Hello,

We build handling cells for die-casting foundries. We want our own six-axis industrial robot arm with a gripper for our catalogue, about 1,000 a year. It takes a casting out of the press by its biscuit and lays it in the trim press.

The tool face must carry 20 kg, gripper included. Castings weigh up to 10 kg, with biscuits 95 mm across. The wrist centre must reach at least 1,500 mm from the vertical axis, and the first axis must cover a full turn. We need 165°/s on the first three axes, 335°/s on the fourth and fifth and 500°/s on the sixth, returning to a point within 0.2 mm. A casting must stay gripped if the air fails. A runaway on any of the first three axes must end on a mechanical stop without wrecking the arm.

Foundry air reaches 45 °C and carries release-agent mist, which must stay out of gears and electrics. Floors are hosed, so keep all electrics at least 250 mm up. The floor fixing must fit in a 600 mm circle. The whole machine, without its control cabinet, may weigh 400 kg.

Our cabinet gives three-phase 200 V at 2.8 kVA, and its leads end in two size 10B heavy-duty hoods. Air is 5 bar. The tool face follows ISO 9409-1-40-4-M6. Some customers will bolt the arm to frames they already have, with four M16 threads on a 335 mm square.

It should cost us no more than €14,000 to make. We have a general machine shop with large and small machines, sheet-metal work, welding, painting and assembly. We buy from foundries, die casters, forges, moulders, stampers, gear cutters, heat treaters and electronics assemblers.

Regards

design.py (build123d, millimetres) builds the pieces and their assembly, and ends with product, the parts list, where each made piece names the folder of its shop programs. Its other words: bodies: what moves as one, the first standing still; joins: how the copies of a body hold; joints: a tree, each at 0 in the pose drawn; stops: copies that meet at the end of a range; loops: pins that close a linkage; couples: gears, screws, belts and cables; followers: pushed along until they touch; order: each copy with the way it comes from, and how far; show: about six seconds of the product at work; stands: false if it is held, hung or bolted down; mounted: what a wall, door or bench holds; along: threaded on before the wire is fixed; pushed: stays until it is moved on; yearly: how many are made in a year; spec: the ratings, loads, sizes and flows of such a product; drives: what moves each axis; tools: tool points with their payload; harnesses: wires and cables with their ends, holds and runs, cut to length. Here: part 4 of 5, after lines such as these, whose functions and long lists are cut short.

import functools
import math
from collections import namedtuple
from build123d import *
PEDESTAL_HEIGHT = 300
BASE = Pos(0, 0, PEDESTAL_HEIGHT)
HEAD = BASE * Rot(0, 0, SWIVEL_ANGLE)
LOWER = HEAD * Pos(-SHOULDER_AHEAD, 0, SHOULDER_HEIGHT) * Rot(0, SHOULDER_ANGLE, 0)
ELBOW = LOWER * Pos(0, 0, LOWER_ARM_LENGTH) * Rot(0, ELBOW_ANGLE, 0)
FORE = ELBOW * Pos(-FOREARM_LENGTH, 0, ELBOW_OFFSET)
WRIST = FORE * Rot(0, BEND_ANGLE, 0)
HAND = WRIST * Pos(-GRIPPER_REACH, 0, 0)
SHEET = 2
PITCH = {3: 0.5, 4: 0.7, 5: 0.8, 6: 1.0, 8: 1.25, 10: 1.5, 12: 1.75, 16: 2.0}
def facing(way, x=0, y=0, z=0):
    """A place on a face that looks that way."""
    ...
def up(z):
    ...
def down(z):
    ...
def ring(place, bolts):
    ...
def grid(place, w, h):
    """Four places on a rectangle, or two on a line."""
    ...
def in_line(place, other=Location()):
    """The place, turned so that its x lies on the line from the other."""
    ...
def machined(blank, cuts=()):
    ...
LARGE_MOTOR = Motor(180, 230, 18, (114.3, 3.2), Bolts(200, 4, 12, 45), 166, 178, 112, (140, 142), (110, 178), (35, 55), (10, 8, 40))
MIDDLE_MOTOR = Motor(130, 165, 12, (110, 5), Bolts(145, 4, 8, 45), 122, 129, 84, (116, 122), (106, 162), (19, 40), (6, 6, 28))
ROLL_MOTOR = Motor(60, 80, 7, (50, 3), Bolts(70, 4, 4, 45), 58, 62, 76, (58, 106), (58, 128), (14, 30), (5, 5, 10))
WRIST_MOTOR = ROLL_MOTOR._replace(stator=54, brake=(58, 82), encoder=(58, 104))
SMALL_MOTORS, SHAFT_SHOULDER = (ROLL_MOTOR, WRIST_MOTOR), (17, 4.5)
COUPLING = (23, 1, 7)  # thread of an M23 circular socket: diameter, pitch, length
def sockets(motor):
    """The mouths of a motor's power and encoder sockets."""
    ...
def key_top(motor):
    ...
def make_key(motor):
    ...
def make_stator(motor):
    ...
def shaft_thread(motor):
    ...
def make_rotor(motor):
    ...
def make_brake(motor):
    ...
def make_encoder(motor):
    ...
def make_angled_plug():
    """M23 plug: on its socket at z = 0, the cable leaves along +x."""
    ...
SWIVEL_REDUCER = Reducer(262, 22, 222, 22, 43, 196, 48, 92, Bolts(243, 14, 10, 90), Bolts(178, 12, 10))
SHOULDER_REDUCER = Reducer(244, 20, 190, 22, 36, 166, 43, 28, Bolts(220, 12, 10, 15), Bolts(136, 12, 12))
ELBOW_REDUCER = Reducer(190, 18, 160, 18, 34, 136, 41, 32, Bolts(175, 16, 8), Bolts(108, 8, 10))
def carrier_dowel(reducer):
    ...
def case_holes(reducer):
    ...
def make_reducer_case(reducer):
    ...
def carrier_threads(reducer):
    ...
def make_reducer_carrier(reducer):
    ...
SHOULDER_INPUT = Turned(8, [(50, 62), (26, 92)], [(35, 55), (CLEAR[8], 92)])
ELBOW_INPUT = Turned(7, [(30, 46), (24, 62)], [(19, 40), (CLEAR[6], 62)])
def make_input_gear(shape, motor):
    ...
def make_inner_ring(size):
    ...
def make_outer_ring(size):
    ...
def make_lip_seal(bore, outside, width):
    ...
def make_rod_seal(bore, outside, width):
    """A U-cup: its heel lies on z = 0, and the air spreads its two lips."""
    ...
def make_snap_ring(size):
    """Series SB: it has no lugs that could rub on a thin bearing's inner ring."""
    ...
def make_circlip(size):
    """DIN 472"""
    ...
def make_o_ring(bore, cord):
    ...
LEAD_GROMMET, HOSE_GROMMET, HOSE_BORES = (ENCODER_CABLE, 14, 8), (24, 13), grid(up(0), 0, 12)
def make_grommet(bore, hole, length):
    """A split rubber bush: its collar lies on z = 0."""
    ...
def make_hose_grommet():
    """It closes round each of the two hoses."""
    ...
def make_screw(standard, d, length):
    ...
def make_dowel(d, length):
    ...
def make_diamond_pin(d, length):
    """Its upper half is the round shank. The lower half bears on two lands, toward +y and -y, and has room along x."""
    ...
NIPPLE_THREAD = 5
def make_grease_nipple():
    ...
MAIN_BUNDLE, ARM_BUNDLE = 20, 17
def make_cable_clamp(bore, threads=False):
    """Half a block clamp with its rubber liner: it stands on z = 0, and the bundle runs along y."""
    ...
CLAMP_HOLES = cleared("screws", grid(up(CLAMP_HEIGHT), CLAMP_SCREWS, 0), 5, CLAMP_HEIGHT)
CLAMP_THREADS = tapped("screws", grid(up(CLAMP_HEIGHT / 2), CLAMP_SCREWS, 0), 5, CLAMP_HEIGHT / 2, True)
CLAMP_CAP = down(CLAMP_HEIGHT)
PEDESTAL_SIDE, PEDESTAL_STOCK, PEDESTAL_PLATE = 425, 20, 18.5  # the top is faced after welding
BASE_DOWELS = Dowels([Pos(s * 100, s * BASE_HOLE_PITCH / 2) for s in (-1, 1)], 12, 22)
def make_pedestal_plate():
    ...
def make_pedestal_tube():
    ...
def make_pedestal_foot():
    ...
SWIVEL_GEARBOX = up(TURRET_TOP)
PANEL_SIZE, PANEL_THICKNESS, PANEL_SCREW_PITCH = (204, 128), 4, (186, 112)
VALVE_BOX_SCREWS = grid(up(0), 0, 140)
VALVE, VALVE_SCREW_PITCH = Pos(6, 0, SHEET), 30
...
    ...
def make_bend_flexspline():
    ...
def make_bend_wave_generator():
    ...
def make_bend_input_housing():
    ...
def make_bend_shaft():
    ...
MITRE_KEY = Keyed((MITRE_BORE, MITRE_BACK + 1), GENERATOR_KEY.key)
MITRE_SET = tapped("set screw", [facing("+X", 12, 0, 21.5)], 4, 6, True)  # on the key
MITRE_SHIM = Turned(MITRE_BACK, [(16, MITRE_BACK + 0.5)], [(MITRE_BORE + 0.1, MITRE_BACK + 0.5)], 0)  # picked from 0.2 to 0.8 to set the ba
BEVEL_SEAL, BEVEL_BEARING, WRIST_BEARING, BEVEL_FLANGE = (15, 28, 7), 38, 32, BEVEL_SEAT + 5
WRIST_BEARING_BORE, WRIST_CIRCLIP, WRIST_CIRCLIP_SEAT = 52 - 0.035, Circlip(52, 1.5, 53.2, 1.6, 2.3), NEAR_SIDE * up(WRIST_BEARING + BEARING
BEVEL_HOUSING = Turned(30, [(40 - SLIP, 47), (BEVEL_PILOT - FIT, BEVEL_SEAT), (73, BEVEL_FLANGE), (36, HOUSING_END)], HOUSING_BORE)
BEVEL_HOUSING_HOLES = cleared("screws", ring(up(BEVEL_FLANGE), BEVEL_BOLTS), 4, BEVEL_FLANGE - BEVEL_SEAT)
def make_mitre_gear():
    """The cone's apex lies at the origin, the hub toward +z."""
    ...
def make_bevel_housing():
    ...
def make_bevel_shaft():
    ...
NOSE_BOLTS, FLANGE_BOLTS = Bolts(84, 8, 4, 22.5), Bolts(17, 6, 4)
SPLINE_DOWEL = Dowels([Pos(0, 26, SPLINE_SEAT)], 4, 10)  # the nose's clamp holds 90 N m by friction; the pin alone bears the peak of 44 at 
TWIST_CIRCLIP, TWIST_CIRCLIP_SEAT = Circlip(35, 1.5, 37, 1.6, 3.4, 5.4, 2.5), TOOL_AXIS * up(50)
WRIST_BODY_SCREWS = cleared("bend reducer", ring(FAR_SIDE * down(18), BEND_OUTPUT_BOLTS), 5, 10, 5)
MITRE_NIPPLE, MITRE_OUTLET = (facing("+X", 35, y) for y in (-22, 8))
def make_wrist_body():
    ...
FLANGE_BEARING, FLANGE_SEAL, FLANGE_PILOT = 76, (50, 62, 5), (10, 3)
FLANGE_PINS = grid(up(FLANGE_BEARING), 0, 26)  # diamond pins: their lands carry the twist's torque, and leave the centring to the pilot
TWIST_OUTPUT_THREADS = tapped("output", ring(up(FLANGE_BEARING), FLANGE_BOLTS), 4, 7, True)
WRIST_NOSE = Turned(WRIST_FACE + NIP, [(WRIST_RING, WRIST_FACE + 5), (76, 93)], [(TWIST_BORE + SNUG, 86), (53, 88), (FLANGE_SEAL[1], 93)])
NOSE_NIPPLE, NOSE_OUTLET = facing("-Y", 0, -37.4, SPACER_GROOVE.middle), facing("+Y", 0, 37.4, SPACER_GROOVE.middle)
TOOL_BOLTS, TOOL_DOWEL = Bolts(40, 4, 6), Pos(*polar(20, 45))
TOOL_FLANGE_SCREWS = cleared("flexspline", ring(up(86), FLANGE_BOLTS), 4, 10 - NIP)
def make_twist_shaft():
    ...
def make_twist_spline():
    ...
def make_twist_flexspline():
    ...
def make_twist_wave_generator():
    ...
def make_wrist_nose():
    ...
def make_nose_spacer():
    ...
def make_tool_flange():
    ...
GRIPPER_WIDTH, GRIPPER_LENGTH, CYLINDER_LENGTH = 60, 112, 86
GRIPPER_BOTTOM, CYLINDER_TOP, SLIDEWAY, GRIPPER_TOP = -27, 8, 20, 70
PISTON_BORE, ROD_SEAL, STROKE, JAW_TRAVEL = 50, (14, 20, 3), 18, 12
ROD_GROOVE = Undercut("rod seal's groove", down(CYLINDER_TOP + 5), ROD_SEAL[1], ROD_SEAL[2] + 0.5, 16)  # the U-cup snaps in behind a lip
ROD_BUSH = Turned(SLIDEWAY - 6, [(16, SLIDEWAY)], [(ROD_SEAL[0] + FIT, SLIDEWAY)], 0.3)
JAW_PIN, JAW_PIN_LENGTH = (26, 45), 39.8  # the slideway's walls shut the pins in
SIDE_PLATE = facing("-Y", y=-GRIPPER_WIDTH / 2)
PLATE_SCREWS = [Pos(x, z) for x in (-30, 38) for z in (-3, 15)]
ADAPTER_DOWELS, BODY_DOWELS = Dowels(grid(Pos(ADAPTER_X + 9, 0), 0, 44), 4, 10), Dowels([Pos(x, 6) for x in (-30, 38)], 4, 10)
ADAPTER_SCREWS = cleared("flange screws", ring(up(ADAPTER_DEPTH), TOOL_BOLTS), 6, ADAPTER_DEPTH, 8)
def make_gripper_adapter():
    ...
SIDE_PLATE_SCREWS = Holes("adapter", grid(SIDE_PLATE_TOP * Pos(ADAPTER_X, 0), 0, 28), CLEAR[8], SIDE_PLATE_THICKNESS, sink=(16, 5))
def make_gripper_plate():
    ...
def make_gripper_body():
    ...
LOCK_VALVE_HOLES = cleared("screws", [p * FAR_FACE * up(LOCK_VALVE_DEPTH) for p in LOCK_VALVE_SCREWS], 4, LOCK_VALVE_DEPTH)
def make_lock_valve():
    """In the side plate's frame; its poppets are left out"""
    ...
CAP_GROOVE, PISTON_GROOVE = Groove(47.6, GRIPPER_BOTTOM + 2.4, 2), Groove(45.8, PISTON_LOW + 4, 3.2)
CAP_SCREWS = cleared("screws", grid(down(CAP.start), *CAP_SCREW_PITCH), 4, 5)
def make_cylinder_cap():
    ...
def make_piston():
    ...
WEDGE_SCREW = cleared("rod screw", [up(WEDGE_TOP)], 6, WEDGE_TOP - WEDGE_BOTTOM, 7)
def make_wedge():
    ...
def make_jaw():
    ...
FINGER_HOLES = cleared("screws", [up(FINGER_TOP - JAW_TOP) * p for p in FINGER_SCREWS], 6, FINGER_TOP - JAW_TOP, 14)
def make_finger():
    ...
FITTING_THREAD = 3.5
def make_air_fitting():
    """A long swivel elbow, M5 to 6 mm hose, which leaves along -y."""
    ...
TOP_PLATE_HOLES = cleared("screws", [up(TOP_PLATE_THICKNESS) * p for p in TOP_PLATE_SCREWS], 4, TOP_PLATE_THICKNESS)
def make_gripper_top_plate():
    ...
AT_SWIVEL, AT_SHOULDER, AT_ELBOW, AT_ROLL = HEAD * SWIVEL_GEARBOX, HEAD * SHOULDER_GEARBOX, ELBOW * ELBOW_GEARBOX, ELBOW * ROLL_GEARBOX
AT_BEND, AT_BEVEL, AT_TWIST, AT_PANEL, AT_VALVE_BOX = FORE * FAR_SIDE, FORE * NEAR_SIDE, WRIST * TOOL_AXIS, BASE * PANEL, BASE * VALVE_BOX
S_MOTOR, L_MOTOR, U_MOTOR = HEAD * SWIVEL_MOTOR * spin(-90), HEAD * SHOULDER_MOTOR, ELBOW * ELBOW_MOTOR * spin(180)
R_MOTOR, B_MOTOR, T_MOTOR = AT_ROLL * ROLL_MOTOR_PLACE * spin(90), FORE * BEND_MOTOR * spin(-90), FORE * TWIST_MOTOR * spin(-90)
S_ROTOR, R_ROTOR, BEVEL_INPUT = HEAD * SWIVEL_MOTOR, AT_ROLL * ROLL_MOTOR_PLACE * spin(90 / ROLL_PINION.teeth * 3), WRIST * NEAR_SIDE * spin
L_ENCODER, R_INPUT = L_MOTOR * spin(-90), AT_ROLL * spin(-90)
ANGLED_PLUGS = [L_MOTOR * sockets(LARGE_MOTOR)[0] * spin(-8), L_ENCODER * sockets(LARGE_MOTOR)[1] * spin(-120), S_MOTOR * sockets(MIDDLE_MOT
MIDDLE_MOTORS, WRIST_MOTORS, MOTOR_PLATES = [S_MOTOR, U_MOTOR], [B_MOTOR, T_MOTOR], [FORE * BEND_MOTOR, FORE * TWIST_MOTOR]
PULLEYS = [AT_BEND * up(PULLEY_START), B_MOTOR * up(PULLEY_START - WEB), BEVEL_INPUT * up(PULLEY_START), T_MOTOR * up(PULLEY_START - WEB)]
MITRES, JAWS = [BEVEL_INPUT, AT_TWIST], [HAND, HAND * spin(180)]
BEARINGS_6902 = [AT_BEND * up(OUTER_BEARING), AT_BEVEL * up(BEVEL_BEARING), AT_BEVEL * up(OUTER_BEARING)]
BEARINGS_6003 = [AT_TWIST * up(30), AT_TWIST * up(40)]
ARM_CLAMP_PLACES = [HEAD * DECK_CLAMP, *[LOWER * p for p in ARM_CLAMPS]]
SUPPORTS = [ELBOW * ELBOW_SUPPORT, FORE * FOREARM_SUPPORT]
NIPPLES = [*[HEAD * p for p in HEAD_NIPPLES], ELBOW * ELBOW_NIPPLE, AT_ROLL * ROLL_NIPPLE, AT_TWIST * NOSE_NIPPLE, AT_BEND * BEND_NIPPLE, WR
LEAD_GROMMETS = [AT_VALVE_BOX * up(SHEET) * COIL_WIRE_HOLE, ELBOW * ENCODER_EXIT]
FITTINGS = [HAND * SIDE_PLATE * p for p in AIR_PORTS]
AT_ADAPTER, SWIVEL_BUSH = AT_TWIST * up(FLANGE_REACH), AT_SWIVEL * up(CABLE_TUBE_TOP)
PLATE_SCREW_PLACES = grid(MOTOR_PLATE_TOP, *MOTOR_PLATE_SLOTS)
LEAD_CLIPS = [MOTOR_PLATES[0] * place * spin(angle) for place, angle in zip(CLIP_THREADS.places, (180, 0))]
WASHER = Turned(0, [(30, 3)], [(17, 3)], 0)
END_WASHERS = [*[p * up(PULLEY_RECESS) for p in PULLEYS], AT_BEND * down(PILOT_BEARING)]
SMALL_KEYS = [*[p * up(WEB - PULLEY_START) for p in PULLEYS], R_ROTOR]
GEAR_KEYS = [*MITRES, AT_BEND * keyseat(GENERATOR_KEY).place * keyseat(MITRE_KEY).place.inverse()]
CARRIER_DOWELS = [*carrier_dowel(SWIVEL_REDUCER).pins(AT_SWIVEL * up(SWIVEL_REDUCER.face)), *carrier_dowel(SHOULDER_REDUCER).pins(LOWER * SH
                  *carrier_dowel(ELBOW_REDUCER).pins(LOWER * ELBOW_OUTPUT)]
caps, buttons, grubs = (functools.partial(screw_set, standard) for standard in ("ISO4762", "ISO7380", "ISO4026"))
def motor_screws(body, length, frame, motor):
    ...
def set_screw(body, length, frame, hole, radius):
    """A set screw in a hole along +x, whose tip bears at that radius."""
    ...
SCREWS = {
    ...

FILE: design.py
    "Dog screw": caps("base", 8, 25, BASE * DOG, DOG_CUTS[0]),
    "Base clamp screw": caps("base", 5, 40, BASE, BASE_CLAMP_SCREWS),
    "Swivel outlet plug": buttons("base", 8, 10, BASE, [SWIVEL_DRAIN]),
    "Earth bar screw": caps("base", 4, 12, AT_PANEL * EARTH_BAR, EARTH_BAR_HOLES),
    "Connector plate screw": caps("base", 5, 12, AT_PANEL, PANEL_HOLES),
    "Earth screw": caps("base", 5, 10, BASE * EARTH, [up(EARTH_LUG)]),
    "Socket screw": caps("base", 4, 8, AT_PANEL, [c * p for c in CONNECTORS for p in SOCKET_HOLES.places]),
    "Board screw": caps("base", 3, 6, AT_PANEL * BOARD, grid(up(BOARD_THICKNESS), *BOARD_HOLE_PITCH)),
    "Strap screw": caps("base", 4, 5, AT_PANEL * BATTERY, STRAP_HOLES),
    "Valve box screw": caps("base", 5, 10, AT_VALVE_BOX * up(SHEET), VALVE_BOX_SCREWS),
    "Valve screw": caps("base", 3, 40, AT_VALVE_BOX * VALVE, VALVE_HOLES),
    "Valve cover rear screw": buttons("base", 4, 6, AT_VALVE_BOX, VALVE_COVER_HOLES.places[:2]),
    "Valve cover front screw": buttons("base", 4, 6, AT_VALVE_BOX, VALVE_COVER_HOLES.places[2:]),
    "Swivel case bolt": caps("base", 10, 40, BASE * SWIVEL_GEARBOX, case_holes(SWIVEL_REDUCER)),
    "Swivel through bolt": caps("head", 10, 100, AT_SWIVEL, THROUGH_BOLTS),
    "Striker bolt": caps("head", 12, 45, HEAD * STRIKER, STRIKER_HOLES),
    "Front buffer screw": caps("head", 8, 16, HEAD * BUFFERS[0], BUFFER_HOLES),
    "Rear buffer screw": caps("head", 8, 16, HEAD * BUFFERS[1], BUFFER_HOLES),
    "Cable tube screw": caps("head", 4, 10, AT_SWIVEL, CABLE_TUBE_HOLES),
    "Swivel wheel screw": caps("centre gear", 5, 12, AT_SWIVEL, SWIVEL_WHEEL_HOLES),
    "Swivel pinion screw": set_screw("swivel rotor", 6, S_ROTOR, SWIVEL_PINION_SET, key_top(MIDDLE_MOTOR)),
    "Swivel motor screw": motor_screws("head", 25, S_MOTOR, MIDDLE_MOTOR),
    "Inspection screw": buttons("head", 5, 10, HEAD * INSPECTION, INSPECTION_HOLES),
    "Deck clamp screw": caps("head", 5, 40, ARM_CLAMP_PLACES[0], CLAMP_HOLES),
    "Bay clamp screw": caps("head", 5, 40, HEAD * BAY_CLAMP, CLAMP_HOLES),
    "Shoulder case bolt": caps("head", 10, 35, AT_SHOULDER, case_holes(SHOULDER_REDUCER)),
    "Shoulder motor screw": motor_screws("head", 35, L_MOTOR, LARGE_MOTOR),
    "Shoulder input screw": caps("shoulder rotor", 8, 50, L_MOTOR, [up(SHOULDER_INPUT.end)]),
    "Shoulder bolt": caps("lower arm", 12, 40, LOWER, SHOULDER_BOLTS),
    "Hub cover screw": buttons("lower arm", 5, 10, LOWER * HUB_COVER, HUB_COVER_HOLES),
    "Grease outlet plug": buttons("lower arm", 10, 16, LOWER, GREASE_OUTLETS),
    "Arm clamp screw": caps("lower arm", 5, 40, LOWER, [c * p for c in ARM_CLAMPS for p in CLAMP_HOLES.places]),
    "Arm earth screw": caps("lower arm", 5, 8, LOWER * ARM_EARTH, [up(EARTH_LUG)]),
    "Elbow bolt": caps("lower arm", 10, 35, LOWER, ELBOW_BOLTS),
    "Elbow case bolt": caps("elbow", 8, 35, AT_ELBOW, case_holes(ELBOW_REDUCER)),
    "Stop pad screw": caps("elbow", 5, 35, ELBOW, [place * p for place in ELBOW_PADS for p in PAD_HOLES.heads]),
    "Elbow motor screw": motor_screws("elbow", 25, U_MOTOR, MIDDLE_MOTOR),
    "Elbow input screw": caps("elbow rotor", 6, 35, U_MOTOR, [up(ELBOW_INPUT.end)]),
    "Drum cover screw": caps("elbow", 5, 45, ELBOW * DRUM_MOUTH, DRUM_COVER_SCREWS),
    "Rear cover screw": caps("elbow", 5, 60, ELBOW, REAR_COVER_SCREWS),
    "Hose clip screw": caps("elbow", 4, 6, ELBOW * HOSE_CLIP, [up(CLIP_WALL)]),
    "Elbow support screw": caps("elbow", 4, 10, SUPPORTS[0], SUPPORT_HOLES),
    "User socket screw": caps("elbow", 3, 10, ELBOW * USER_SOCKET, USER_SOCKET_HOLES),
    "Bracket plug": buttons("elbow", 5, 6, ELBOW, BRACKET_THREADS),
    "Drum drain plug": buttons("elbow", 6, 8, ELBOW, DRUM_DRAIN),
    "Roll outlet plug": buttons("elbow", 6, 6, AT_ROLL, [ROLL_OUTLET]),
    "Guide screw": caps("elbow", 6, 25, ELBOW * GUIDE_SEAT, GUIDE_FOOT_HOLES),
    "Roll case bolt": caps("elbow", 8, 40, AT_ROLL, ROLL_CASE_SCREWS),
    "Roll reducer screw": caps("elbow", 5, 45, AT_ROLL, ROLL_SPLINE_SCREWS),
    "Roll motor screw": motor_screws("elbow", 14, R_MOTOR, ROLL_MOTOR),
    "Roll pinion screw": set_screw("roll rotor", 6, R_ROTOR, ROLL_PINION_SET, key_top(ROLL_MOTOR)),
    "Roll wheel screw": caps("roll input", 3, 10, R_INPUT, ROLL_WHEEL_HOLES),
    "Roll hub screw": caps("forearm", 6, 20, AT_ROLL, ROLL_HUB_SCREWS),
    "Neck bolt": caps("forearm", 6, 20, AT_ROLL * up(HUB_FACE + NECK_FLANGE), NECK_BOLTS),
    "Bend housing screw": caps("forearm", 3, 14, AT_BEND, BEND_HOUSING_HOLES),
    "Bend outlet plug": buttons("forearm", 6, 6, AT_BEND, [BEND_OUTLET]),
    "Bevel housing screw": caps("forearm", 4, 12, AT_BEVEL, BEVEL_HOUSING_HOLES),
    "Bend motor screw": motor_screws("forearm", 12, B_MOTOR, WRIST_MOTOR),
    "Twist motor screw": motor_screws("forearm", 12, T_MOTOR, WRIST_MOTOR),
    "Bend plate screw": buttons("forearm", 4, 12, MOTOR_PLATES[0], PLATE_SCREW_PLACES),
    "Lead clip screw": buttons("forearm", 4, 6, MOTOR_PLATES[0] * up(CLIP_WALL), CLIP_THREADS),
    "Twist plate screw": buttons("forearm", 4, 12, MOTOR_PLATES[1], PLATE_SCREW_PLACES),
    "Forearm support screw": caps("forearm", 4, 10, SUPPORTS[1], SUPPORT_HOLES),
    "Far cover screw": caps("forearm", 4, 20, AT_BEND * up(FOREARM_HALF), SIDE_COVER_SCREWS),
    "Near cover screw": caps("forearm", 4, 20, AT_BEVEL * up(FOREARM_HALF), SIDE_COVER_SCREWS),
    **{f"{body.capitalize()} pulley screw": buttons(body, 5, 10, place, [up(END_WASHER.end)])
       for body, place in zip(("bend input", "bend rotor", "bevel input", "twist rotor"), END_WASHERS)},
    "Bend generator screw": buttons("bend input", 5, 10, END_WASHERS[4], [up(END_WASHER.end)]),
    **{f"{body.capitalize()} gear screw": set_screw(body, 5, place, MITRE_SET, key_top(MITRE_KEY)) for body, place in zip(("bevel input", "twist input"), MITRES)},
    "Wrist body screw": caps("wrist", 5, 12, WRIST, WRIST_BODY_SCREWS),
    "Mitre outlet plug": buttons("wrist", 6, 6, WRIST, [MITRE_OUTLET]),
    "Twist outlet plug": buttons("wrist", 6, 6, AT_TWIST, [NOSE_OUTLET]),
    "Wave generator screw": buttons("twist input", 4, 8, AT_TWIST, [up(65)]),
    "Nose screw": caps("wrist", 4, 14, AT_TWIST, ring(up(WRIST_NOSE.outside[0][1]), NOSE_BOLTS)),
    "Flange screw": caps("hand", 4, 16, AT_TWIST, TOOL_FLANGE_SCREWS),
    "Adapter screw": caps("hand", 6, 25, AT_ADAPTER, ADAPTER_SCREWS),
    "Gripper plate screw": buttons("hand", 8, 16, HAND * SIDE_PLATE, SIDE_PLATE_SCREWS),
    "Gripper screw": caps("hand", 5, 70, HAND * SIDE_PLATE, [p * down(-GRIPPER_WIDTH) for p in PLATE_SCREWS]),
    "Lock valve screw": caps("hand", 4, 20, HAND * SIDE_PLATE, LOCK_VALVE_HOLES),
    "Cylinder cap screw": buttons("hand", 4, 12, HAND, CAP_SCREWS),
    "Top plate screw": buttons("hand", 4, 12, HAND * up(GRIPPER_TOP), TOP_PLATE_HOLES),
    "Wedge screw": caps("piston", 6, 35, HAND, WEDGE_SCREW),
    "Inner finger screw": caps("inner jaw", 6, 60, JAWS[0], FINGER_HOLES),
    "Outer finger screw": caps("outer jaw", 6, 60, JAWS[1], FINGER_HOLES),
}


def each(piece, places, frame=Location()):
    return [frame * place * piece for place in places]


def screws(name):
    return each(make_screw(*SCREWS[name][1:4]), SCREWS[name].places)


if __name__ == "__main__":
    assembly = Compound(children=[
        up(PEDESTAL_HEIGHT - PEDESTAL_PLATE) * make_pedestal_plate(),  # Pedestal plate-1
        up(PEDESTAL_STOCK) * make_pedestal_tube(),  # Pedestal tube-1
        up(0) * make_pedestal_foot(),  # Pedestal foot-1
        *each(make_dowel(*BASE_DOWELS[1:]), BASE_DOWELS.pins(BASE)),  # Base dowel
        BASE * make_base(),  # Base-1
        *each(machined(WASHER.solid()), BASE_BOLTS.places, BASE),  # Base washer
        BASE * BASE_COVER * make_base_cover(),  # Base cover-1
        *each(make_grommet(*BREATHER_PLUG), BREATHER_PLUGS, BASE),  # Breather plug
        BASE * DOG * make_swivel_dog(),  # Swivel dog-1
        BASE * DOG * make_stop_slider(),  # Stop slider-1
        BASE * DRAIN_GALLERY * up(-CARRIER_SEAL[2]) * make_lip_seal(*CARRIER_SEAL),  # Carrier seal-1
        BASE * BASE_CLAMP * CLAMP_CAP * make_cable_clamp(MAIN_BUNDLE, True),  # Base cable clamp-1
        *each(make_cable_clamp(MAIN_BUNDLE), [BASE * BASE_CLAMP, HEAD * BAY_CLAMP, HEAD * BAY_CLAMP * CLAMP_CAP]),  # Main cable clamp
        AT_PANEL * make_connector_plate(),  # Connector plate-1
        AT_PANEL * EARTH_BAR * make_earth_bar(),  # Earth bar-1
        *each(make_base_socket(), CONNECTORS, AT_PANEL),  # Base socket
        *each(make_socket_insert(), CONNECTORS, AT_PANEL),  # Socket insert
        *each(make_cable_hood(), CONNECTORS, AT_PANEL * up(SOCKET_HEIGHT)),  # Cable hood
        *each(make_board_spacer(), grid(BOARD_FEET, *BOARD_HOLE_PITCH), AT_PANEL),  # Board spacer
        AT_PANEL * BOARD * make_encoder_board(),  # Encoder board-1
        AT_PANEL * BATTERY * make_battery(),  # Battery-1
        AT_PANEL * BATTERY * make_battery_strap(),  # Battery strap-1
        AT_VALVE_BOX * make_valve_tray(),  # Valve tray-1
        *each(machined(CLINCH_NUT.solid()), CLINCH_NUTS, AT_VALVE_BOX),  # Clinch nut
        *each(make_grommet(*LEAD_GROMMET), LEAD_GROMMETS),  # Lead grommet
        AT_VALVE_BOX * make_valve_cover(),  # Valve cover-1
        AT_VALVE_BOX * VALVE * make_valve(),  # Valve-1
        BASE * HOSE_ENTRY * make_hose_grommet(),  # Hose grommet-1
        BASE * SWIVEL_GEARBOX * make_reducer_case(SWIVEL_REDUCER),  # Swivel reducer case-1
        AT_SWIVEL * make_swivel_carrier(),  # Swivel reducer carrier-1
        AT_SWIVEL * make_centre_gear(),  # Centre gear-1
        AT_SWIVEL * make_swivel_wheel(),  # Swivel wheel-1
        AT_SWIVEL * up(56) * make_inner_ring("6810"),  # Wheel bearing inner-1
        AT_SWIVEL * up(56) * make_outer_ring("6810"),  # Wheel bearing outer-1
        AT_SWIVEL * make_cable_tube(),  # Cable tube-1
        SWIVEL_BUSH * make_grommet(SWIVEL_BUSH_BORE, CABLE_TUBE_BORE, 14),  # Swivel cable bush-1
        HEAD * make_head(),  # Head-1
        HEAD * BOOT * make_harness_boot(),  # Harness boot-1
        HEAD * BOOT * up(BOOT_WALL) * make_boot_clamp(),  # Boot clamp-1
        HEAD * STRIKER * make_swivel_striker(),  # Swivel striker-1
        *each(make_shoulder_buffer(), BUFFERS, HEAD),  # Shoulder buffer
        HEAD * up(SEAL_FACE) * make_lip_seal(*SWIVEL_SEAL),  # Swivel seal-1
        HEAD * down(GEAR_ROOM_TOP + TUBE_SEAL[2]) * make_lip_seal(*TUBE_SEAL),  # Tube seal-1
        HEAD * INSPECTION * make_inspection_plate(),  # Inspection plate-1
        HEAD * EYES[1] * machined(EYE_SHIM.solid()),  # Eye shim-1
        *each(make_lifting_eye(), [EYES[0], EYES[1] * up(EYE_SHIM.end)], HEAD),  # Lifting eye
        *each(make_grease_nipple(), NIPPLES),  # Grease nipple
        *each(make_stator(MIDDLE_MOTOR), MIDDLE_MOTORS),  # Middle stator
        *each(make_rotor(MIDDLE_MOTOR), [S_ROTOR, U_MOTOR]),  # Middle rotor
        *each(make_brake(MIDDLE_MOTOR), MIDDLE_MOTORS),  # Middle brake
        *each(make_encoder(MIDDLE_MOTOR), MIDDLE_MOTORS),  # Middle encoder
        *each(make_key(MIDDLE_MOTOR), [S_ROTOR, U_MOTOR]),  # Middle key
        S_ROTOR * make_swivel_pinion(),  # Swivel pinion-1
        L_MOTOR * make_stator(LARGE_MOTOR),  # Shoulder stator-1
        L_MOTOR * make_rotor(LARGE_MOTOR),  # Shoulder rotor-1
        L_MOTOR * make_brake(LARGE_MOTOR),  # Shoulder brake-1
        L_ENCODER * make_encoder(LARGE_MOTOR),  # Shoulder encoder-1
        L_MOTOR * make_key(LARGE_MOTOR),  # Shoulder key-1
        *each(make_angled_plug(), ANGLED_PLUGS),  # Angled plug
        L_MOTOR * make_input_gear(SHOULDER_INPUT, LARGE_MOTOR),  # Shoulder input gear-1
        L_MOTOR * up(12) * make_lip_seal(*SHOULDER_SEAL),  # Shoulder seal-1
        AT_SHOULDER * make_reducer_case(SHOULDER_REDUCER),  # Shoulder reducer case-1
        LOWER * SHOULDER_OUTPUT * up(-SHOULDER_REDUCER.face) * make_reducer_carrier(SHOULDER_REDUCER),  # Shoulder reducer carrier-1
        LOWER * make_lower_arm(),  # Lower arm-1
        LOWER * HUB_COVER * make_hub_cover(),  # Hub cover-1
        *each(make_stop_pad(), ELBOW_PADS, ELBOW),  # Stop pad
        *each(make_grommet(0, 22, 7), CORE_PLUGS, LOWER),  # Core plug
        HEAD * DRAIN_ACCESS * make_grommet(0, 22, 7),  # Core plug-3
        *each(make_cable_clamp(ARM_BUNDLE), [*ARM_CLAMP_PLACES, *[p * CLAMP_CAP for p in ARM_CLAMP_PLACES]]),  # Cable clamp
        AT_ELBOW * make_reducer_case(ELBOW_REDUCER),  # Elbow reducer case-1
        LOWER * ELBOW_OUTPUT * up(-ELBOW_REDUCER.face) * make_reducer_carrier(ELBOW_REDUCER),  # Elbow reducer carrier-1
        *each(make_dowel(*carrier_dowel(ELBOW_REDUCER)[1:]), CARRIER_DOWELS),  # Carrier dowel
        U_MOTOR * make_input_gear(ELBOW_INPUT, MIDDLE_MOTOR),  # Elbow input gear-1
        U_MOTOR * up(7) * make_lip_seal(*ELBOW_SEAL),  # Elbow seal-1
        ELBOW * make_elbow_housing(),  # Elbow housing-1
        ELBOW * DRUM_MOUTH * make_drum_cover(),  # Drum cover-1
        ELBOW * DRUM_RING_SEAT * make_grommet(*DRUM_RING),  # Drum ring-1
        ELBOW * make_rear_cover(),  # Rear cover-1
        ELBOW * ELBOW_ENTRY * make_elbow_gland(),  # Elbow gland-1
        ELBOW * USER_SOCKET * make_user_socket(),  # User socket-1
        *each(make_bulkhead_elbow(), AIR_OUTLETS, ELBOW),  # Air outlet
        ELBOW * HOSE_CLIP * make_clip(6, 2),  # Hose clip-1
        ELBOW * GUIDE_ROD * up(ROD_LENGTH - 10) * make_hose_eye(),  # Hose eye-1
        *each(make_clip(4, 1), LEAD_CLIPS),  # Lead clip
        *each(make_harness_support(), SUPPORTS),  # Harness support
        ELBOW * GUIDE_KNEE * make_guide_tube(),  # Guide tube-1
        *each(make_guide_bush(), GUIDE_MOUTHS, ELBOW),  # Guide bush
        ELBOW * GUIDE_ROD * make_guide_rod(),  # Guide rod-1
        ELBOW * GUIDE_SEAT * make_guide_foot(),  # Guide foot-1
        AT_ROLL * make_roll_case(),  # Roll case-1
        AT_ROLL * ROLL_PLATE * make_roll_motor_plate(),  # Roll motor plate-1
        *each(make_dowel(6, 24), ROLL_DOWELS, AT_ROLL * ROLL_PLATE * up(-7.5)),  # Roll dowel
        R_MOTOR * make_stator(ROLL_MOTOR),  # Roll stator-1
        R_ROTOR * make_rotor(ROLL_MOTOR),  # Roll rotor-1
        R_MOTOR * make_brake(ROLL_MOTOR),  # Roll brake-1
        R_MOTOR * make_encoder(ROLL_MOTOR),  # Roll encoder-1
        R_ROTOR * make_roll_pinion(),  # Roll pinion-1
        R_INPUT * make_roll_wheel(),  # Roll wheel-1
        AT_ROLL * make_roll_spline(),  # Roll circular spline-1
        AT_ROLL * make_roll_flexspline(),  # Roll flexspline-1
        R_INPUT * make_roll_wave_generator(),  # Roll wave generator-1
        AT_ROLL * make_roll_hub(),  # Roll hub-1
        *each(make_diamond_pin(*HUB_DOWEL[1:]), HUB_DOWEL.pins(AT_ROLL)),  # Diamond pin
        *each(make_dowel(*NECK_DOWEL[1:]), NECK_DOWEL.pins(AT_ROLL * up(HUB_FACE))),  # Hub dowel
        AT_ROLL * make_roll_sleeve(),  # Roll sleeve-1
        AT_ROLL * up(-ROLL_CASE_DEPTH - SLEEVE_SEAL[2]) * make_lip_seal(*SLEEVE_SEAL),  # Sleeve seal-1
        FORE * make_forearm(),  # Forearm-1
        *each(make_side_cover(), [AT_BEND * up(FOREARM_HALF), AT_BEVEL * up(FOREARM_HALF)]),  # Side cover
        *each(make_wrist_motor_plate(), MOTOR_PLATES),  # Wrist motor plate
        *each(make_stator(WRIST_MOTOR), WRIST_MOTORS),  # Wrist stator
        *each(make_rotor(WRIST_MOTOR), WRIST_MOTORS),  # Wrist rotor
        *each(make_brake(WRIST_MOTOR), WRIST_MOTORS),  # Wrist brake
        *each(make_encoder(WRIST_MOTOR), WRIST_MOTORS),  # Wrist encoder
        *each(make_pulley(), PULLEYS),  # Pulley
        *each(make_pulley_flange(), PULLEYS),  # Pulley flange
        *each(make_pulley_spacer(), WRIST_MOTORS),  # Pulley spacer
        *each(make_key(WRIST_MOTOR), SMALL_KEYS),  # Small key
        *each(machined(END_WASHER.solid()), END_WASHERS),  # End washer
        AT_BEND * make_belt(BEND_MOTOR_X),  # Bend belt-1
        AT_BEVEL * make_belt(TWIST_MOTOR_X),  # Twist belt-1
        AT_BEND * make_bend_spline(),  # Bend circular spline-1

        WRIST * FAR_SIDE * make_bend_flexspline(),  # Bend flexspline-1
        AT_BEND * make_bend_wave_generator(),  # Bend wave generator-1
        AT_BEND * make_bend_input_housing(),  # Bend input housing-1
        AT_BEND * make_bend_shaft(),  # Bend shaft-1
        AT_BEND * down(BEND_HOUSING.start + BEND_SEAL[2]) * make_lip_seal(*BEND_SEAL),  # Bend seal-1
        *each(make_dowel(*BEND_DOWEL[1:]), BEND_DOWEL.pins(WRIST * FAR_SIDE)),  # Bend dowel
        AT_BEND * up(PILOT_BEARING) * make_inner_ring("6803"),  # Pilot bearing inner-1
        AT_BEND * up(PILOT_BEARING) * make_outer_ring("6803"),  # Pilot bearing outer-1
        *each(make_inner_ring("6902"), BEARINGS_6902),  # Input bearing inner
        *each(make_outer_ring("6902"), BEARINGS_6902),  # Input bearing outer
        AT_BEVEL * make_bevel_housing(),  # Bevel housing-1
        BEVEL_INPUT * make_bevel_shaft(),  # Bevel shaft-1
        *each(make_mitre_gear(), MITRES),  # Mitre gear
        *each(make_key(MITRE_KEY), GEAR_KEYS),  # Gear key
        *each(machined(MITRE_SHIM.solid()), MITRES),  # Mitre shim
        AT_BEVEL * down(BEVEL_HOUSING.start + BEVEL_SEAL[2]) * make_lip_seal(*BEVEL_SEAL),  # Bevel seal-1
        AT_BEVEL * up(WRIST_BEARING) * make_inner_ring("6808"),  # Wrist bearing inner-1
        AT_BEVEL * up(WRIST_BEARING) * make_outer_ring("6808"),  # Wrist bearing outer-1
        WRIST * make_wrist_body(),  # Wrist body-1
        WRIST * WRIST_CIRCLIP_SEAT * make_snap_ring(WRIST_CIRCLIP),  # Wrist circlip-1
        WRIST * TWIST_CIRCLIP_SEAT * make_circlip(TWIST_CIRCLIP),  # Twist circlip-1
        *each(make_dowel(*SPLINE_DOWEL[1:]), SPLINE_DOWEL.pins(AT_TWIST)),  # Spline dowel
        AT_TWIST * make_twist_shaft(),  # Twist shaft-1
        *each(make_inner_ring("6003"), BEARINGS_6003),  # Twist bearing inner
        *each(make_outer_ring("6003"), BEARINGS_6003),  # Twist bearing outer
        AT_TWIST * make_twist_spline(),  # Twist circular spline-1
        AT_TWIST * make_twist_flexspline(),  # Twist flexspline-1
        AT_TWIST * make_twist_wave_generator(),  # Twist wave generator-1
        AT_TWIST * make_wrist_nose(),  # Wrist nose-1
        AT_TWIST * make_nose_spacer(),  # Nose spacer-1
        AT_TWIST * up(FLANGE_BEARING) * make_inner_ring("RB3510"),  # Flange bearing inner-1
        AT_TWIST * up(FLANGE_BEARING) * make_outer_ring("RB3510"),  # Flange bearing outer-1
        AT_TWIST * down(WRIST_NOSE.end) * make_lip_seal(*FLANGE_SEAL),  # Flange seal-1
        AT_TWIST * make_tool_flange(),  # Tool flange-1
        *each(make_diamond_pin(4, 10), [in_line(place) for place in FLANGE_PINS], AT_TWIST * up(-5)),  # Flange pin
        AT_ADAPTER * TOOL_DOWEL * up(-6.5) * make_dowel(6, 14),  # Tool dowel-1
        AT_ADAPTER * make_gripper_adapter(),  # Gripper adapter-1
        HAND * SIDE_PLATE * make_gripper_plate(),  # Gripper plate-1
        HAND * make_gripper_body(),  # Gripper body-1
        *each(make_dowel(*BODY_DOWELS[1:]), [pair.pins(SIDE_PLATE)[0] for pair in (ADAPTER_DOWELS, BODY_DOWELS)], HAND),  # Gripper dowel
        *each(make_diamond_pin(*BODY_DOWELS[1:]), [pair.second(SIDE_PLATE) for pair in (ADAPTER_DOWELS, BODY_DOWELS)], HAND),  # Gripper diamond pin
        HAND * SIDE_PLATE * make_lock_valve(),  # Lock valve-1
        HAND * up(GRIPPER_TOP) * make_gripper_top_plate(),  # Gripper top plate-1
        HAND * make_cylinder_cap(),  # Cylinder cap-1
        HAND * up(CAP_GROOVE.middle) * make_o_ring(CAP_GROOVE.root, 1.5),  # Cap ring-1
        HAND * make_piston(),  # Piston-1
        HAND * up(PISTON_GROOVE.middle) * make_o_ring(PISTON_GROOVE.root, 2.5),  # Piston ring-1
        HAND * ROD_GROOVE.place * make_rod_seal(*ROD_SEAL),  # Rod seal-1
        HAND * machined(ROD_BUSH.solid()),  # Rod bush-1
        HAND * make_wedge(),  # Wedge-1
        *each(make_jaw(), JAWS),  # Jaw
        *each(make_dowel(6, JAW_PIN_LENGTH), [jaw * facing("+Y", JAW_PIN[0], -JAW_PIN_LENGTH / 2, JAW_PIN[1]) for jaw in JAWS]),  # Jaw pin
        *each(make_finger(), JAWS),  # Finger
        *each(make_air_fitting(), FITTINGS),  # Air fitting
        *screws("Base bolt"),  # Base bolt
        *screws("Base cover screw"),  # Base cover screw
        *screws("Dog screw"),  # Dog screw
        *screws("Base clamp screw"),  # Base clamp screw
        *screws("Swivel outlet plug"),  # Swivel outlet plug
        *screws("Earth bar screw"),  # Earth bar screw
        *screws("Connector plate screw"),  # Connector plate screw
        *screws("Earth screw"),  # Earth screw
        *screws("Socket screw"),  # Socket screw
        *screws("Board screw"),  # Board screw
        *screws("Strap screw"),  # Strap screw
        *screws("Valve box screw"),  # Valve box screw
        *screws("Valve screw"),  # Valve screw
        *screws("Valve cover rear screw"),  # Valve cover rear screw
        *screws("Valve cover front screw"),  # Valve cover front screw
        *screws("Swivel case bolt"),  # Swivel case bolt
        *screws("Swivel through bolt"),  # Swivel through bolt
        *screws("Striker bolt"),  # Striker bolt
        *screws("Front buffer screw"),  # Front buffer screw
        *screws("Rear buffer screw"),  # Rear buffer screw
        *screws("Cable tube screw"),  # Cable tube screw
        *screws("Swivel wheel screw"),  # Swivel wheel screw
        *screws("Swivel pinion screw"),  # Swivel pinion screw
        *screws("Swivel motor screw"),  # Swivel motor screw
        *screws("Inspection screw"),  # Inspection screw
        *screws("Deck clamp screw"),  # Deck clamp screw
        *screws("Bay clamp screw"),  # Bay clamp screw
        *screws("Shoulder case bolt"),  # Shoulder case bolt
        *screws("Shoulder motor screw"),  # Shoulder motor screw
        *screws("Shoulder input screw"),  # Shoulder input screw
        *screws("Shoulder bolt"),  # Shoulder bolt
        *screws("Hub cover screw"),  # Hub cover screw
        *screws("Grease outlet plug"),  # Grease outlet plug
        *screws("Arm clamp screw"),  # Arm clamp screw
        *screws("Arm earth screw"),  # Arm earth screw
        *screws("Elbow bolt"),  # Elbow bolt
        *screws("Elbow case bolt"),  # Elbow case bolt
        *screws("Stop pad screw"),  # Stop pad screw
        *screws("Elbow motor screw"),  # Elbow motor screw
        *screws("Elbow input screw"),  # Elbow input screw
        *screws("Drum cover screw"),  # Drum cover screw
        *screws("Rear cover screw"),  # Rear cover screw
        *screws("Hose clip screw"),  # Hose clip screw
        *screws("Elbow support screw"),  # Elbow support screw
        *screws("User socket screw"),  # User socket screw
        *screws("Bracket plug"),  # Bracket plug
        *screws("Drum drain plug"),  # Drum drain plug
        *screws("Roll outlet plug"),  # Roll outlet plug
        *screws("Guide screw"),  # Guide screw
        *screws("Roll case bolt"),  # Roll case bolt
        *screws("Roll reducer screw"),  # Roll reducer screw
        *screws("Roll motor screw"),  # Roll motor screw
        *screws("Roll pinion screw"),  # Roll pinion screw
        *screws("Roll wheel screw"),  # Roll wheel screw
        *screws("Roll hub screw"),  # Roll hub screw
        *screws("Neck bolt"),  # Neck bolt
        *screws("Bend housing screw"),  # Bend housing screw
        *screws("Bend outlet plug"),  # Bend outlet plug
        *screws("Bevel housing screw"),  # Bevel housing screw
        *screws("Bend motor screw"),  # Bend motor screw
        *screws("Twist motor screw"),  # Twist motor screw
        *screws("Bend plate screw"),  # Bend plate screw
        *screws("Lead clip screw"),  # Lead clip screw
        *screws("Twist plate screw"),  # Twist plate screw
        *screws("Forearm support screw"),  # Forearm support screw
        *screws("Far cover screw"),  # Far cover screw
        *screws("Near cover screw"),  # Near cover screw
        *screws("Bend input pulley screw"),  # Bend input pulley screw
        *screws("Bend rotor pulley screw"),  # Bend rotor pulley screw
        *screws("Bevel input pulley screw"),  # Bevel input pulley screw
        *screws("Twist rotor pulley screw"),  # Twist rotor pulley screw
        *screws("Bend generator screw"),  # Bend generator screw
        *screws("Bevel input gear screw"),  # Bevel input gear screw
        *screws("Twist input gear screw"),  # Twist input gear screw
        *screws("Wrist body screw"),  # Wrist body screw
        *screws("Mitre outlet plug"),  # Mitre outlet plug
        *screws("Twist outlet plug"),  # Twist outlet plug
        *screws("Wave generator screw"),  # Wave generator screw
        *screws("Nose screw"),  # Nose screw
        *screws("Flange screw"),  # Flange screw
        *screws("Adapter screw"),  # Adapter screw
        *screws("Gripper plate screw"),  # Gripper plate screw
        *screws("Gripper screw"),  # Gripper screw
        *screws("Lock valve screw"),  # Lock valve screw
        *screws("Cylinder cap screw"),  # Cylinder cap screw
        *screws("Top plate screw"),  # Top plate screw
        *screws("Wedge screw"),  # Wedge screw
        *screws("Inner finger screw"),  # Inner finger screw
        *screws("Outer finger screw"),  # Outer finger screw
    ])

# ================================================================ Product
GREY, DARK, BLACK = "#b9babd paint", "#463f4a paint", "#17161a paint"
STEEL, BRIGHT, BLACKENED, RUBBER, ZINC = "steel", "aluminium", "blackened steel", "black rubber", "zinc steel"
MADE = {  # material: {finish: pieces}
    "cast iron": {DARK: ["Base"], GREY: ["Head"]},
    "ductile iron": {GREY: ["Lower arm"]},
    "aluminium A356": {GREY: ["Elbow housing", "Drum cover", "Rear cover", "Roll case", "Forearm", "Side cover", "Wrist body"]},
    "aluminium 6061-T6": {GREY: ["Wrist nose"], BRIGHT: ["Pulley", "Pulley flange", "Nose spacer", "Gripper adapter", "Gripper plate", "Cylinder cap"], "#7d7679 anodised": ["Gripper body"]},
    "mild steel S235": {GREY: ["Pedestal plate", "Swivel striker", "Inspection plate", "Roll motor plate", "Guide tube", "Guide foot", "Guide rod"],
                        DARK: ["Pedestal tube", "Pedestal foot", "Connector plate", "Swivel dog"], ZINC: ["Wrist motor plate", "Gripper top plate"]},
    "steel DC01": {DARK: ["Valve tray", "Base cover"], GREY: ["Valve cover", "Hub cover"], ZINC: ["Battery strap", "Harness support"]},
    "steel C45": {GREY: ["Roll hub"], STEEL: ["Cable tube", "Roll sleeve", "Bend input housing", "Bevel housing", "Pulley spacer"]},
    "case-hardening steel 16MnCr5": {STEEL: ["Swivel wheel", "Swivel pinion", "Roll wheel", "Roll pinion"]},
    "alloy steel 42CrMo4": {STEEL: ["Bend shaft", "Bevel shaft", "Twist shaft", "Wedge"], "nickel": ["Jaw"], BLACKENED: ["Tool flange", "Finger", "Stop slider"]},
    "stainless steel 303": {STEEL: ["Piston"]},
    "FR4": {"green plastic": ["Encoder board"]},
}


def point(place, *offset):
    return [round(c, 3) for c in (place * Pos(*offset or (0, 0, 0))).position]


def way(place, *direction):
    return [round(c, 6) for c in (place * Pos(*direction or (0, 0, 1))).position - place.position]


def female(*cuts):
    return [{"male": False, "d": c.d, "pitch": c.pitch, "from": point(p), "to": point(p, 0, 0, -c.depth)} for c in cuts for p in c.places]


def male(d, length, fine=None):
    return [{"male": True, "d": d, "pitch": fine or PITCH[d], "from": [0, 0, 0], "to": [0, 0, -length]}]


def bought(name, finish, grams, threads=None, material=None):
    return {"bought": name, "finish": finish, "grams": grams, **({"threads": threads} if threads else {}), **({"material": material} if material else {})}


def coupling(place, outside):
    return [{"male": outside, "d": COUPLING[0], "pitch": COUPLING[1], "from": point(place), "to": point(place, 0, 0, COUPLING[2])}]


def servo(size, name, motor, grams):
    name = f"AC servo motor 200 V {name}, up to {5000 if motor in SMALL_MOTORS else 4000} rpm, with shaft seal, 24 V brake and absolute encoder"
    power, signal = (fitted and coupling(mouth, True) for fitted, mouth in zip((motor not in SMALL_MOTORS, motor is LARGE_MOTOR), sockets(motor)))
    return {f"{size} stator": bought(name, BLACK, round(0.55 * grams), power), f"{size} rotor": bought(name, STEEL, round(0.22 * grams), female(shaft_thread(motor))),
            f"{size} brake": bought(name, BLACK, round(0.18 * grams)), f"{size} encoder": bought(name, BLACK, round(0.05 * grams), signal)}


def bearing(piece, name, grams):
    return {f"{piece} bearing inner": bought(name, STEEL, round(0.35 * grams)), f"{piece} bearing outer": bought(name, STEEL, round(0.65 * grams))}


def strain_wave(axis, name, grams, finish, spline_threads, output_threads, input_threads=None):
    return {f"{axis} circular spline": bought(name, finish, round(0.5 * grams), spline_threads and female(spline_threads)),
            f"{axis} flexspline": bought(name, STEEL, round(0.33 * grams), female(output_threads)),
            f"{axis} wave generator": bought(name, STEEL, round(0.17 * grams), input_threads and female(input_threads))}


def rubber(name, grams, threads=None):
    return bought(name, RUBBER, grams, threads, "rubber NBR")


RV_SWIVEL = "hollow two-stage cycloidal reducer, RV-C type, 980 N m, ratio 36.75"
RV_SHOULDER = "two-stage cycloidal reducer, RV-110E type, 1078 N m, ratio 111, with output seal"
RV_ELBOW = "two-stage cycloidal reducer, RV-40E type, 412 N m, ratio 121, with output seal"
# The power insert has three modules: 3 x 40 A for the swivel, 3 x 40 A for the shoulder and 12 x 10 A for the other four motors; the earth leads, on its frame.
# The signal insert has 42 contacts of 10 A. Both inserts are drawn alike, with their contacts on one grid
HAN = "modular heavy-duty connector, size 10B, crimp contacts of 40 A and 10 A, earth on the frame"
BOUGHT = {
    **servo("Shoulder", "2.9 kW 18.6 N m", LARGE_MOTOR, 19500), **servo("Middle", "1.3 kW 8.3 N m", MIDDLE_MOTOR, 9000),
    **servo("Roll", "400 W 1.27 N m", ROLL_MOTOR, 1900), **servo("Wrist", "200 W 0.64 N m", WRIST_MOTOR, 1500),
    "Swivel reducer case": bought(RV_SWIVEL, BLACKENED, 6700), "Swivel reducer carrier": bought(RV_SWIVEL, STEEL, 12000, female(TUBE_THREADS)),
    "Centre gear": bought(RV_SWIVEL, STEEL, 1500, female(CENTRE_GEAR_THREADS)),
    "Shoulder reducer case": bought(RV_SHOULDER, BLACKENED, 5900), "Shoulder reducer carrier": bought(RV_SHOULDER, STEEL, 10500, female(carrier_threads(SHOULDER_REDUCER))),
    "Shoulder input gear": bought(RV_SHOULDER, STEEL, 600),
    "Elbow reducer case": bought(RV_ELBOW, BLACKENED, 3200), "Elbow reducer carrier": bought(RV_ELBOW, STEEL, 6000, female(carrier_threads(ELBOW_REDUCER))),
    "Elbow input gear": bought(RV_ELBOW, STEEL, 170),
    **strain_wave("Roll", "hollow strain wave reducer, size 32, ratio 50, with sealed crossed-roller bearing", 3100, GREY, ROLL_SPLINE_THREADS, ROLL_OUTPUT_THREADS, ROLL_INPUT_THREADS),
    **strain_wave("Bend", "strain wave reducer, size 20, ratio 80, with sealed output bearing", 560, STEEL, None, BEND_OUTPUT_THREADS),
    **strain_wave("Twist", "strain wave reducer, size 17, ratio 50", 280, STEEL, None, TWIST_OUTPUT_THREADS),
    **bearing("Wheel", "thin ball bearing 50 x 65 x 7 (6810)", 52), **bearing("Wrist", "thin sealed ball bearing 40 x 52 x 7 (6808), clearance C3", 33), **bearing("Pilot", "BEARING 6803", 8),
    **bearing("Input", "BEARING 6902", 17), **bearing("Twist", "BEARING 6003", 40), **bearing("Flange", "crossed-roller bearing RB3510, 35 x 60 x 10", 130),
    **{f"{name} seal": rubber("lip seal {} x {} x {}".format(*size), round(size[0] * size[2] / 22))
       for name, size in (("Swivel", SWIVEL_SEAL), ("Tube", TUBE_SEAL), ("Shoulder", SHOULDER_SEAL), ("Elbow", ELBOW_SEAL), ("Sleeve", SLEEVE_SEAL), ("Flange", FLANGE_SEAL),
                          ("Carrier", CARRIER_SEAL), ("Bend", BEND_SEAL), ("Bevel", BEVEL_SEAL))},
    "Rod seal": rubber("pneumatic rod seal, U-cup {} x {} x {}, 10 bar".format(*ROD_SEAL), 0.4),
    "Rod bush": bought("plain bearing bush 14 x 16 x 6", "grey plastic", 0.4, material="acetal (POM)"),
    **{f"{name} circlip": bought(f"{kind} {size.bore} x {size.thick}", BLACKENED, grams, material="spring steel") | {"flexible": True}
       for name, kind, size, grams in (("Wrist", "snap ring for bores, SB", WRIST_CIRCLIP, 4), ("Twist", "circlip DIN 472", TWIST_CIRCLIP, 3.5))},
    "Shoulder buffer": bought("urethane rubber buffer {} x {} x {}, 90 Shore A, on a steel plate".format(*BUFFER_SIZE), RUBBER, 290),
    "Harness boot": rubber("tapered cable boot 50 to 20", 40), "Boot clamp": bought("stainless hose clamp with one ear, 55 x 7 x 0.6", STEEL, 7),
    "Base dowel": {"bought": "ISO2338 12x22"}, "Spline dowel": {"bought": "ISO2338 4x10"},
    "Cap ring": {"bought": f"ORING {CAP_GROOVE.root}x1.5", "material": "rubber NBR"}, "Piston ring": {"bought": f"ORING {PISTON_GROOVE.root}x2.5", "material": "rubber NBR"},
    "Shoulder key": bought("parallel key DIN 6885 A 10 x 8 x 40", STEEL, 24), "Middle key": bought("parallel key DIN 6885 A 6 x 6 x 28", STEEL, 8),
    "Small key": bought("parallel key DIN 6885 A 5 x 5 x 10", STEEL, 2), "Gear key": bought("parallel key DIN 6885 A 3 x 3 x 10", STEEL, 0.7),
    "End washer": bought("wide washer 5.3 x 20 x 1.5", ZINC, 3), "Mitre shim": bought("shim ring DIN 988 10 x 16 x 0.5", STEEL, 0.5),
    "Carrier dowel": {"bought": "ISO2338 8x20"}, "Hub dowel": {"bought": "ISO2338 6x14"}, "Bend dowel": {"bought": "ISO2338 4x10"}, "Gripper dowel": {"bought": "ISO2338 4x10"},
    **{name: bought(f"diamond dowel pin {size}, hardened and ground, shank p6", STEEL, grams)
       for name, size, grams in (("Diamond pin", "6 x 14", 2.6), ("Flange pin", "4 x 10", 0.85), ("Gripper diamond pin", "4 x 10", 0.85))},
    "Mitre gear": bought("hardened mitre gear, module 1.5, 20 teeth, with keyway", STEEL, 45, female(MITRE_SET)),
    "Bend belt": rubber(f"toothed belt {BEND_BELT}-3GT-{BELT_WIDTH}", 14), "Twist belt": rubber(f"toothed belt {TWIST_BELT}-3GT-{BELT_WIDTH}", 10),
    "Base washer": {"bought": "ISO7089 M16"}, "Roll dowel": {"bought": "ISO2338 6x24"}, "Tool dowel": {"bought": "ISO2338 6x14"},
    "Jaw pin": bought(f"hardened needle roller, DIN 5402, 6 x {JAW_PIN_LENGTH}", STEEL, 9),
    "Eye shim": bought("stainless shim washer 10.5 x 25 x 0.5", STEEL, 1.6),
    "Lifting eye": bought("eye bolt DIN 580 M10", ZINC, 110, male(10, EYE_THREAD)), "Grease nipple": bought("grease nipple DIN 71412 M6", ZINC, 3, male(6, NIPPLE_THREAD)),
    "Stop pad": bought("urethane rubber buffer {} x {} x {}, 95 Shore A, with two steel bushes".format(*STOP_PAD), RUBBER, 52), "Core plug": rubber("blanking plug 22", 5),
    "Base socket": bought(HAN, "#c4c7cc paint", 130), "Socket insert": bought(HAN, "grey plastic", 70), "Cable hood": bought(HAN, "#c4c7cc paint", 300),
    "Angled plug": bought("angled M23 plug with coupling nut, IP67", BLACK, 110, coupling(up(0), False)), "User socket": bought("4-pole flange socket with cap", "black plastic", 40),
    "Earth bar": bought("earth terminal bar, 9 ways of 6 mm2", "brass", 42),
    "Board spacer": bought("hexagon spacer M3 x 8, male and female", "brass", 2, male(3, PANEL_THICKNESS) + female(SPACER_THREAD)),
    "Battery": bought("lithium thionyl chloride battery pack 3.6 V 3.3 Ah, primary, with fuse and lead", "#5a2f7a plastic", 30),
    "Valve": bought("5/2 air valve IP65 with two potted coils 24 V 0.4 W, moulded-in leads and push-in fittings", "grey plastic", 130),
    "Air outlet": bought("bulkhead swivel elbow M12 x 1 with hexagon socket, push-in for 6 mm hose", "nickel", 35, male(12, BULKHEAD_BACK, 1)),
    "Lock valve": bought("twin pilot-operated check valve for air, flange-mounted, with its O-rings", BRIGHT, 85),
    "Air fitting": bought("long push-in elbow M5 for 6 mm hose", "white plastic", 8, male(5, FITTING_THREAD)),
    "Base cable clamp": bought(f"half of a split block clamp {MAIN_BUNDLE}, with thread inserts", "black plastic", 25, female(CLAMP_THREADS)),
    "Main cable clamp": bought(f"half of a split block clamp {MAIN_BUNDLE}", "black plastic", 12),
    "Cable clamp": bought(f"half of a split block clamp {ARM_BUNDLE}", "black plastic", 13), "Hose clip": bought("P-clip for two 6 mm hoses", "white plastic", 2),
    "Lead clip": bought("P-clip 4 mm", "white plastic", 1), "Hose eye": bought("rod clip 8 mm with 15 mm eye", "white plastic", 1),
    "Swivel cable bush": bought(f"split glide bush {SWIVEL_BUSH_BORE} x {CABLE_TUBE_BORE}", "black plastic", 9, material="PA6"),
    "Elbow gland": bought("split metal cable gland M25 x 1.5 with strain relief, multi-hole insert and O-ring", "nickel", 70, male(*GLAND_THREAD)),
    "Breather plug": rubber("push-in breather drain plug for a 10 mm hole", 1), "Drum ring": rubber("moulded sealing ring {} x {}, with collar".format(*DRUM_RING), 9),
    "Hose grommet": rubber("two-hole sealing grommet 2 x 6 in 24", 8), "Lead grommet": rubber("split grommet {} x {} x {}".format(*LEAD_GROMMET), 2),
    "Guide bush": bought("open edge bush for a 22 mm bore", "grey plastic", 1, material="PA6"), "Clinch nut": {"bought": "CLINCH M4"},
    **{name: {"bought": f"{s.standard} M{s.d}x{s.length}", "finish": BLACKENED} for name, s in SCREWS.items()},
}


def copies(*names):
    """Names of copies: a whole set of screws, or the first copy of a piece that has no number."""
    return [copy for name in names for copy in ([f"{name}-{k + 1}" for k in range(len(SCREWS[name].places))] if name in SCREWS else [name if name[-1].isdigit() else f"{name}-1"])]


def numbers(name, *which):
    return [f"{name}-{k}" for k in which]


def motor_case(size, k=1):
    return [f"{size} {part}-{k}" for part in ("stator", "brake", "encoder")]


def pulley(k):
    return [f"{name}-{k}" for name in ("Pulley", "Pulley flange", "Small key", "End washer")]


GRIPPER_PINS = [*numbers("Gripper dowel", 1, 2), *numbers("Gripper diamond pin", 1, 2)]
LINKS = {
    "base": ["Base"],
    "stop slider": ["Stop slider"],
    "head": ["Head", "Swivel reducer carrier", "Cable tube", "Wheel bearing inner", "Swivel cable bush", "Swivel seal", "Tube seal", "Inspection plate", *numbers("Lifting eye", 1, 2), "Eye shim",
             *numbers("Grease nipple", 1, 2, 3), *motor_case("Middle"), *motor_case("Shoulder"), *numbers("Angled plug", 1, 2, 3), "Shoulder seal", "Shoulder reducer case",
             *numbers("Cable clamp", 1, 4), *numbers("Main cable clamp", 2, 3), "Core plug-3", "Carrier dowel", "Swivel striker", "Harness boot", "Boot clamp", *numbers("Shoulder buffer", 1, 2)],
    "centre gear": ["Centre gear", "Swivel wheel", "Wheel bearing outer"],
    "swivel rotor": ["Middle rotor", "Middle key", "Swivel pinion"],
    "shoulder rotor": ["Shoulder rotor", "Shoulder key", "Shoulder input gear"],
    "lower arm": ["Lower arm", "Shoulder reducer carrier", "Elbow reducer carrier", "Hub cover", *numbers("Core plug", 1, 2),
                  *numbers("Cable clamp", 2, 3, 5, 6), *numbers("Carrier dowel", 2, 3)],
    "elbow": ["Elbow housing", "Elbow reducer case", *motor_case("Middle", 2), "Elbow seal", "Drum cover", "Drum ring", "Rear cover", "Elbow gland", "User socket", *numbers("Air outlet", 1, 2),
              "Hose clip", "Hose eye", "Harness support", "Guide tube", "Guide rod", "Guide foot", "Roll case", "Roll motor plate", *numbers("Roll dowel", 1, 2), *motor_case("Roll"),
              "Roll circular spline", "Sleeve seal", *numbers("Grease nipple", 4, 5), "Lead grommet-2", *numbers("Guide bush", 1, 2), *numbers("Stop pad", 1, 2), "Angled plug-4"],
    "elbow rotor": ["Middle rotor-2", "Middle key-2", "Elbow input gear"],
    "roll input": ["Roll wave generator", "Roll wheel"],
    "roll rotor": ["Roll rotor", "Roll pinion", "Small key-5"],
    "forearm": ["Forearm", "Roll flexspline", "Roll hub", "Roll sleeve", *numbers("Side cover", 1, 2), *numbers("Wrist motor plate", 1, 2), *motor_case("Wrist"), *motor_case("Wrist", 2),
                "Harness support-2", *numbers("Lead clip", 1, 2), "Bend belt", "Twist belt", "Bend circular spline", "Bend input housing", "Bevel housing", *numbers("Input bearing outer", 1, 2, 3),
                "Wrist bearing inner", "Bend seal", "Bevel seal", "Grease nipple-7", "Diamond pin", "Hub dowel"],
    "bend input": ["Bend shaft", "Bend wave generator", "Pilot bearing inner", "Input bearing inner", "Gear key-3", "End washer-5", *pulley(1)],
    "bend rotor": ["Wrist rotor", "Pulley spacer", *pulley(2)],
    "wrist": ["Wrist body", "Bend flexspline", "Pilot bearing outer", "Wrist bearing outer", *numbers("Twist bearing outer", 1, 2), "Twist circular spline", "Wrist nose", "Nose spacer",
              "Flange bearing outer", "Flange seal", *numbers("Grease nipple", 6, 8), "Bend dowel", "Wrist circlip", "Twist circlip", "Spline dowel"],
    "bevel input": ["Bevel shaft", "Mitre gear", "Gear key", "Mitre shim", *numbers("Input bearing inner", 2, 3), *pulley(3)],
    "twist rotor": ["Wrist rotor-2", "Pulley spacer-2", *pulley(4)],
    "twist input": ["Twist shaft", "Mitre gear-2", "Gear key-2", "Mitre shim-2", *numbers("Twist bearing inner", 1, 2), "Twist wave generator"],
    "hand": ["Tool flange", "Twist flexspline", "Flange bearing inner", *numbers("Flange pin", 1, 2), "Tool dowel", "Gripper adapter", "Gripper plate", "Gripper body", "Gripper top plate", "Cylinder cap", "Cap ring",
             "Rod seal", "Rod bush", *numbers("Air fitting", 1, 2), "Lock valve", *GRIPPER_PINS, "Grease nipple-9"],
    "piston": ["Piston", "Piston ring", "Wedge"],
    "inner jaw": ["Jaw", "Jaw pin", "Finger"],
    "outer jaw": ["Jaw-2", "Jaw pin-2", "Finger-2"],
}
# Seals, bushes and m6 dowels are sold oversize, and are drawn as they sit in their holes
PRESSED = [
    ("Swivel seal", "Head"), ("Tube seal", "Head"), ("Shoulder seal", "Head"), ("Elbow seal", "Elbow housing"), ("Sleeve seal", "Roll motor plate"), ("Flange seal", "Wrist nose"),
    ("Rod bush", "Gripper body"), ("Harness boot", "Cable tube"), ("Swivel cable bush", "Cable tube"), ("Hose grommet", "Base"), ("Core plug", "Lower arm"), ("Core plug-2", "Lower arm"),
    ("Lead grommet", "Base"), ("Lead grommet-2", "Elbow housing"), *[(bush, "Guide tube") for bush in numbers("Guide bush", 1, 2)], *[(nut, "Valve tray") for nut in numbers("Clinch nut", 1, 2, 3, 4)],
    ("Drum ring", "Drum cover"), *[(plug, "Base cover") for plug in numbers("Breather plug", 1, 2, 3, 4)], ("Breather plug-5", "Base"),
    ("Carrier seal", "Base"), ("Bend seal", "Bend input housing"), ("Bevel seal", "Bevel housing"), ("Core plug-3", "Head"),
    ("Wheel bearing outer", "Swivel wheel"), ("Pilot bearing inner", "Bend shaft"), ("Input bearing inner", "Bend shaft"), ("Wrist bearing outer", "Wrist body"),
    *[pair for k in (1, 2) for pair in ((f"Input bearing inner-{k + 1}", "Bevel shaft"), (f"Twist bearing inner-{k}", "Twist shaft"), (f"Roll dowel-{k}", "Roll case"))],
    *[(f"Carrier dowel-{k}", f"{axis} reducer carrier") for k, axis in enumerate(("Swivel", "Shoulder", "Elbow"), 1)], ("Bend dowel", "Bend flexspline"),
    *[(pin, "Pedestal plate") for pin in numbers("Base dowel", 1, 2)], ("Spline dowel", "Twist circular spline"), ("Hub dowel", "Roll hub"), ("Diamond pin", "Roll hub"),
    *[(pin, "Gripper plate") for pin in GRIPPER_PINS], *[(pin, "Tool flange") for pin in ("Tool dowel", *numbers("Flange pin", 1, 2))], *[pulley(k)[:2] for k in (1, 2, 3, 4)]]
# Anaerobic retaining compound: it shuts the grease in at the sleeve, and holds the ring that locates each pulley shaft against its shoulder.
GLUED = [("Roll sleeve", "Roll hub"), ("Input bearing outer", "Bend input housing"), ("Input bearing outer-3", "Bevel housing")]
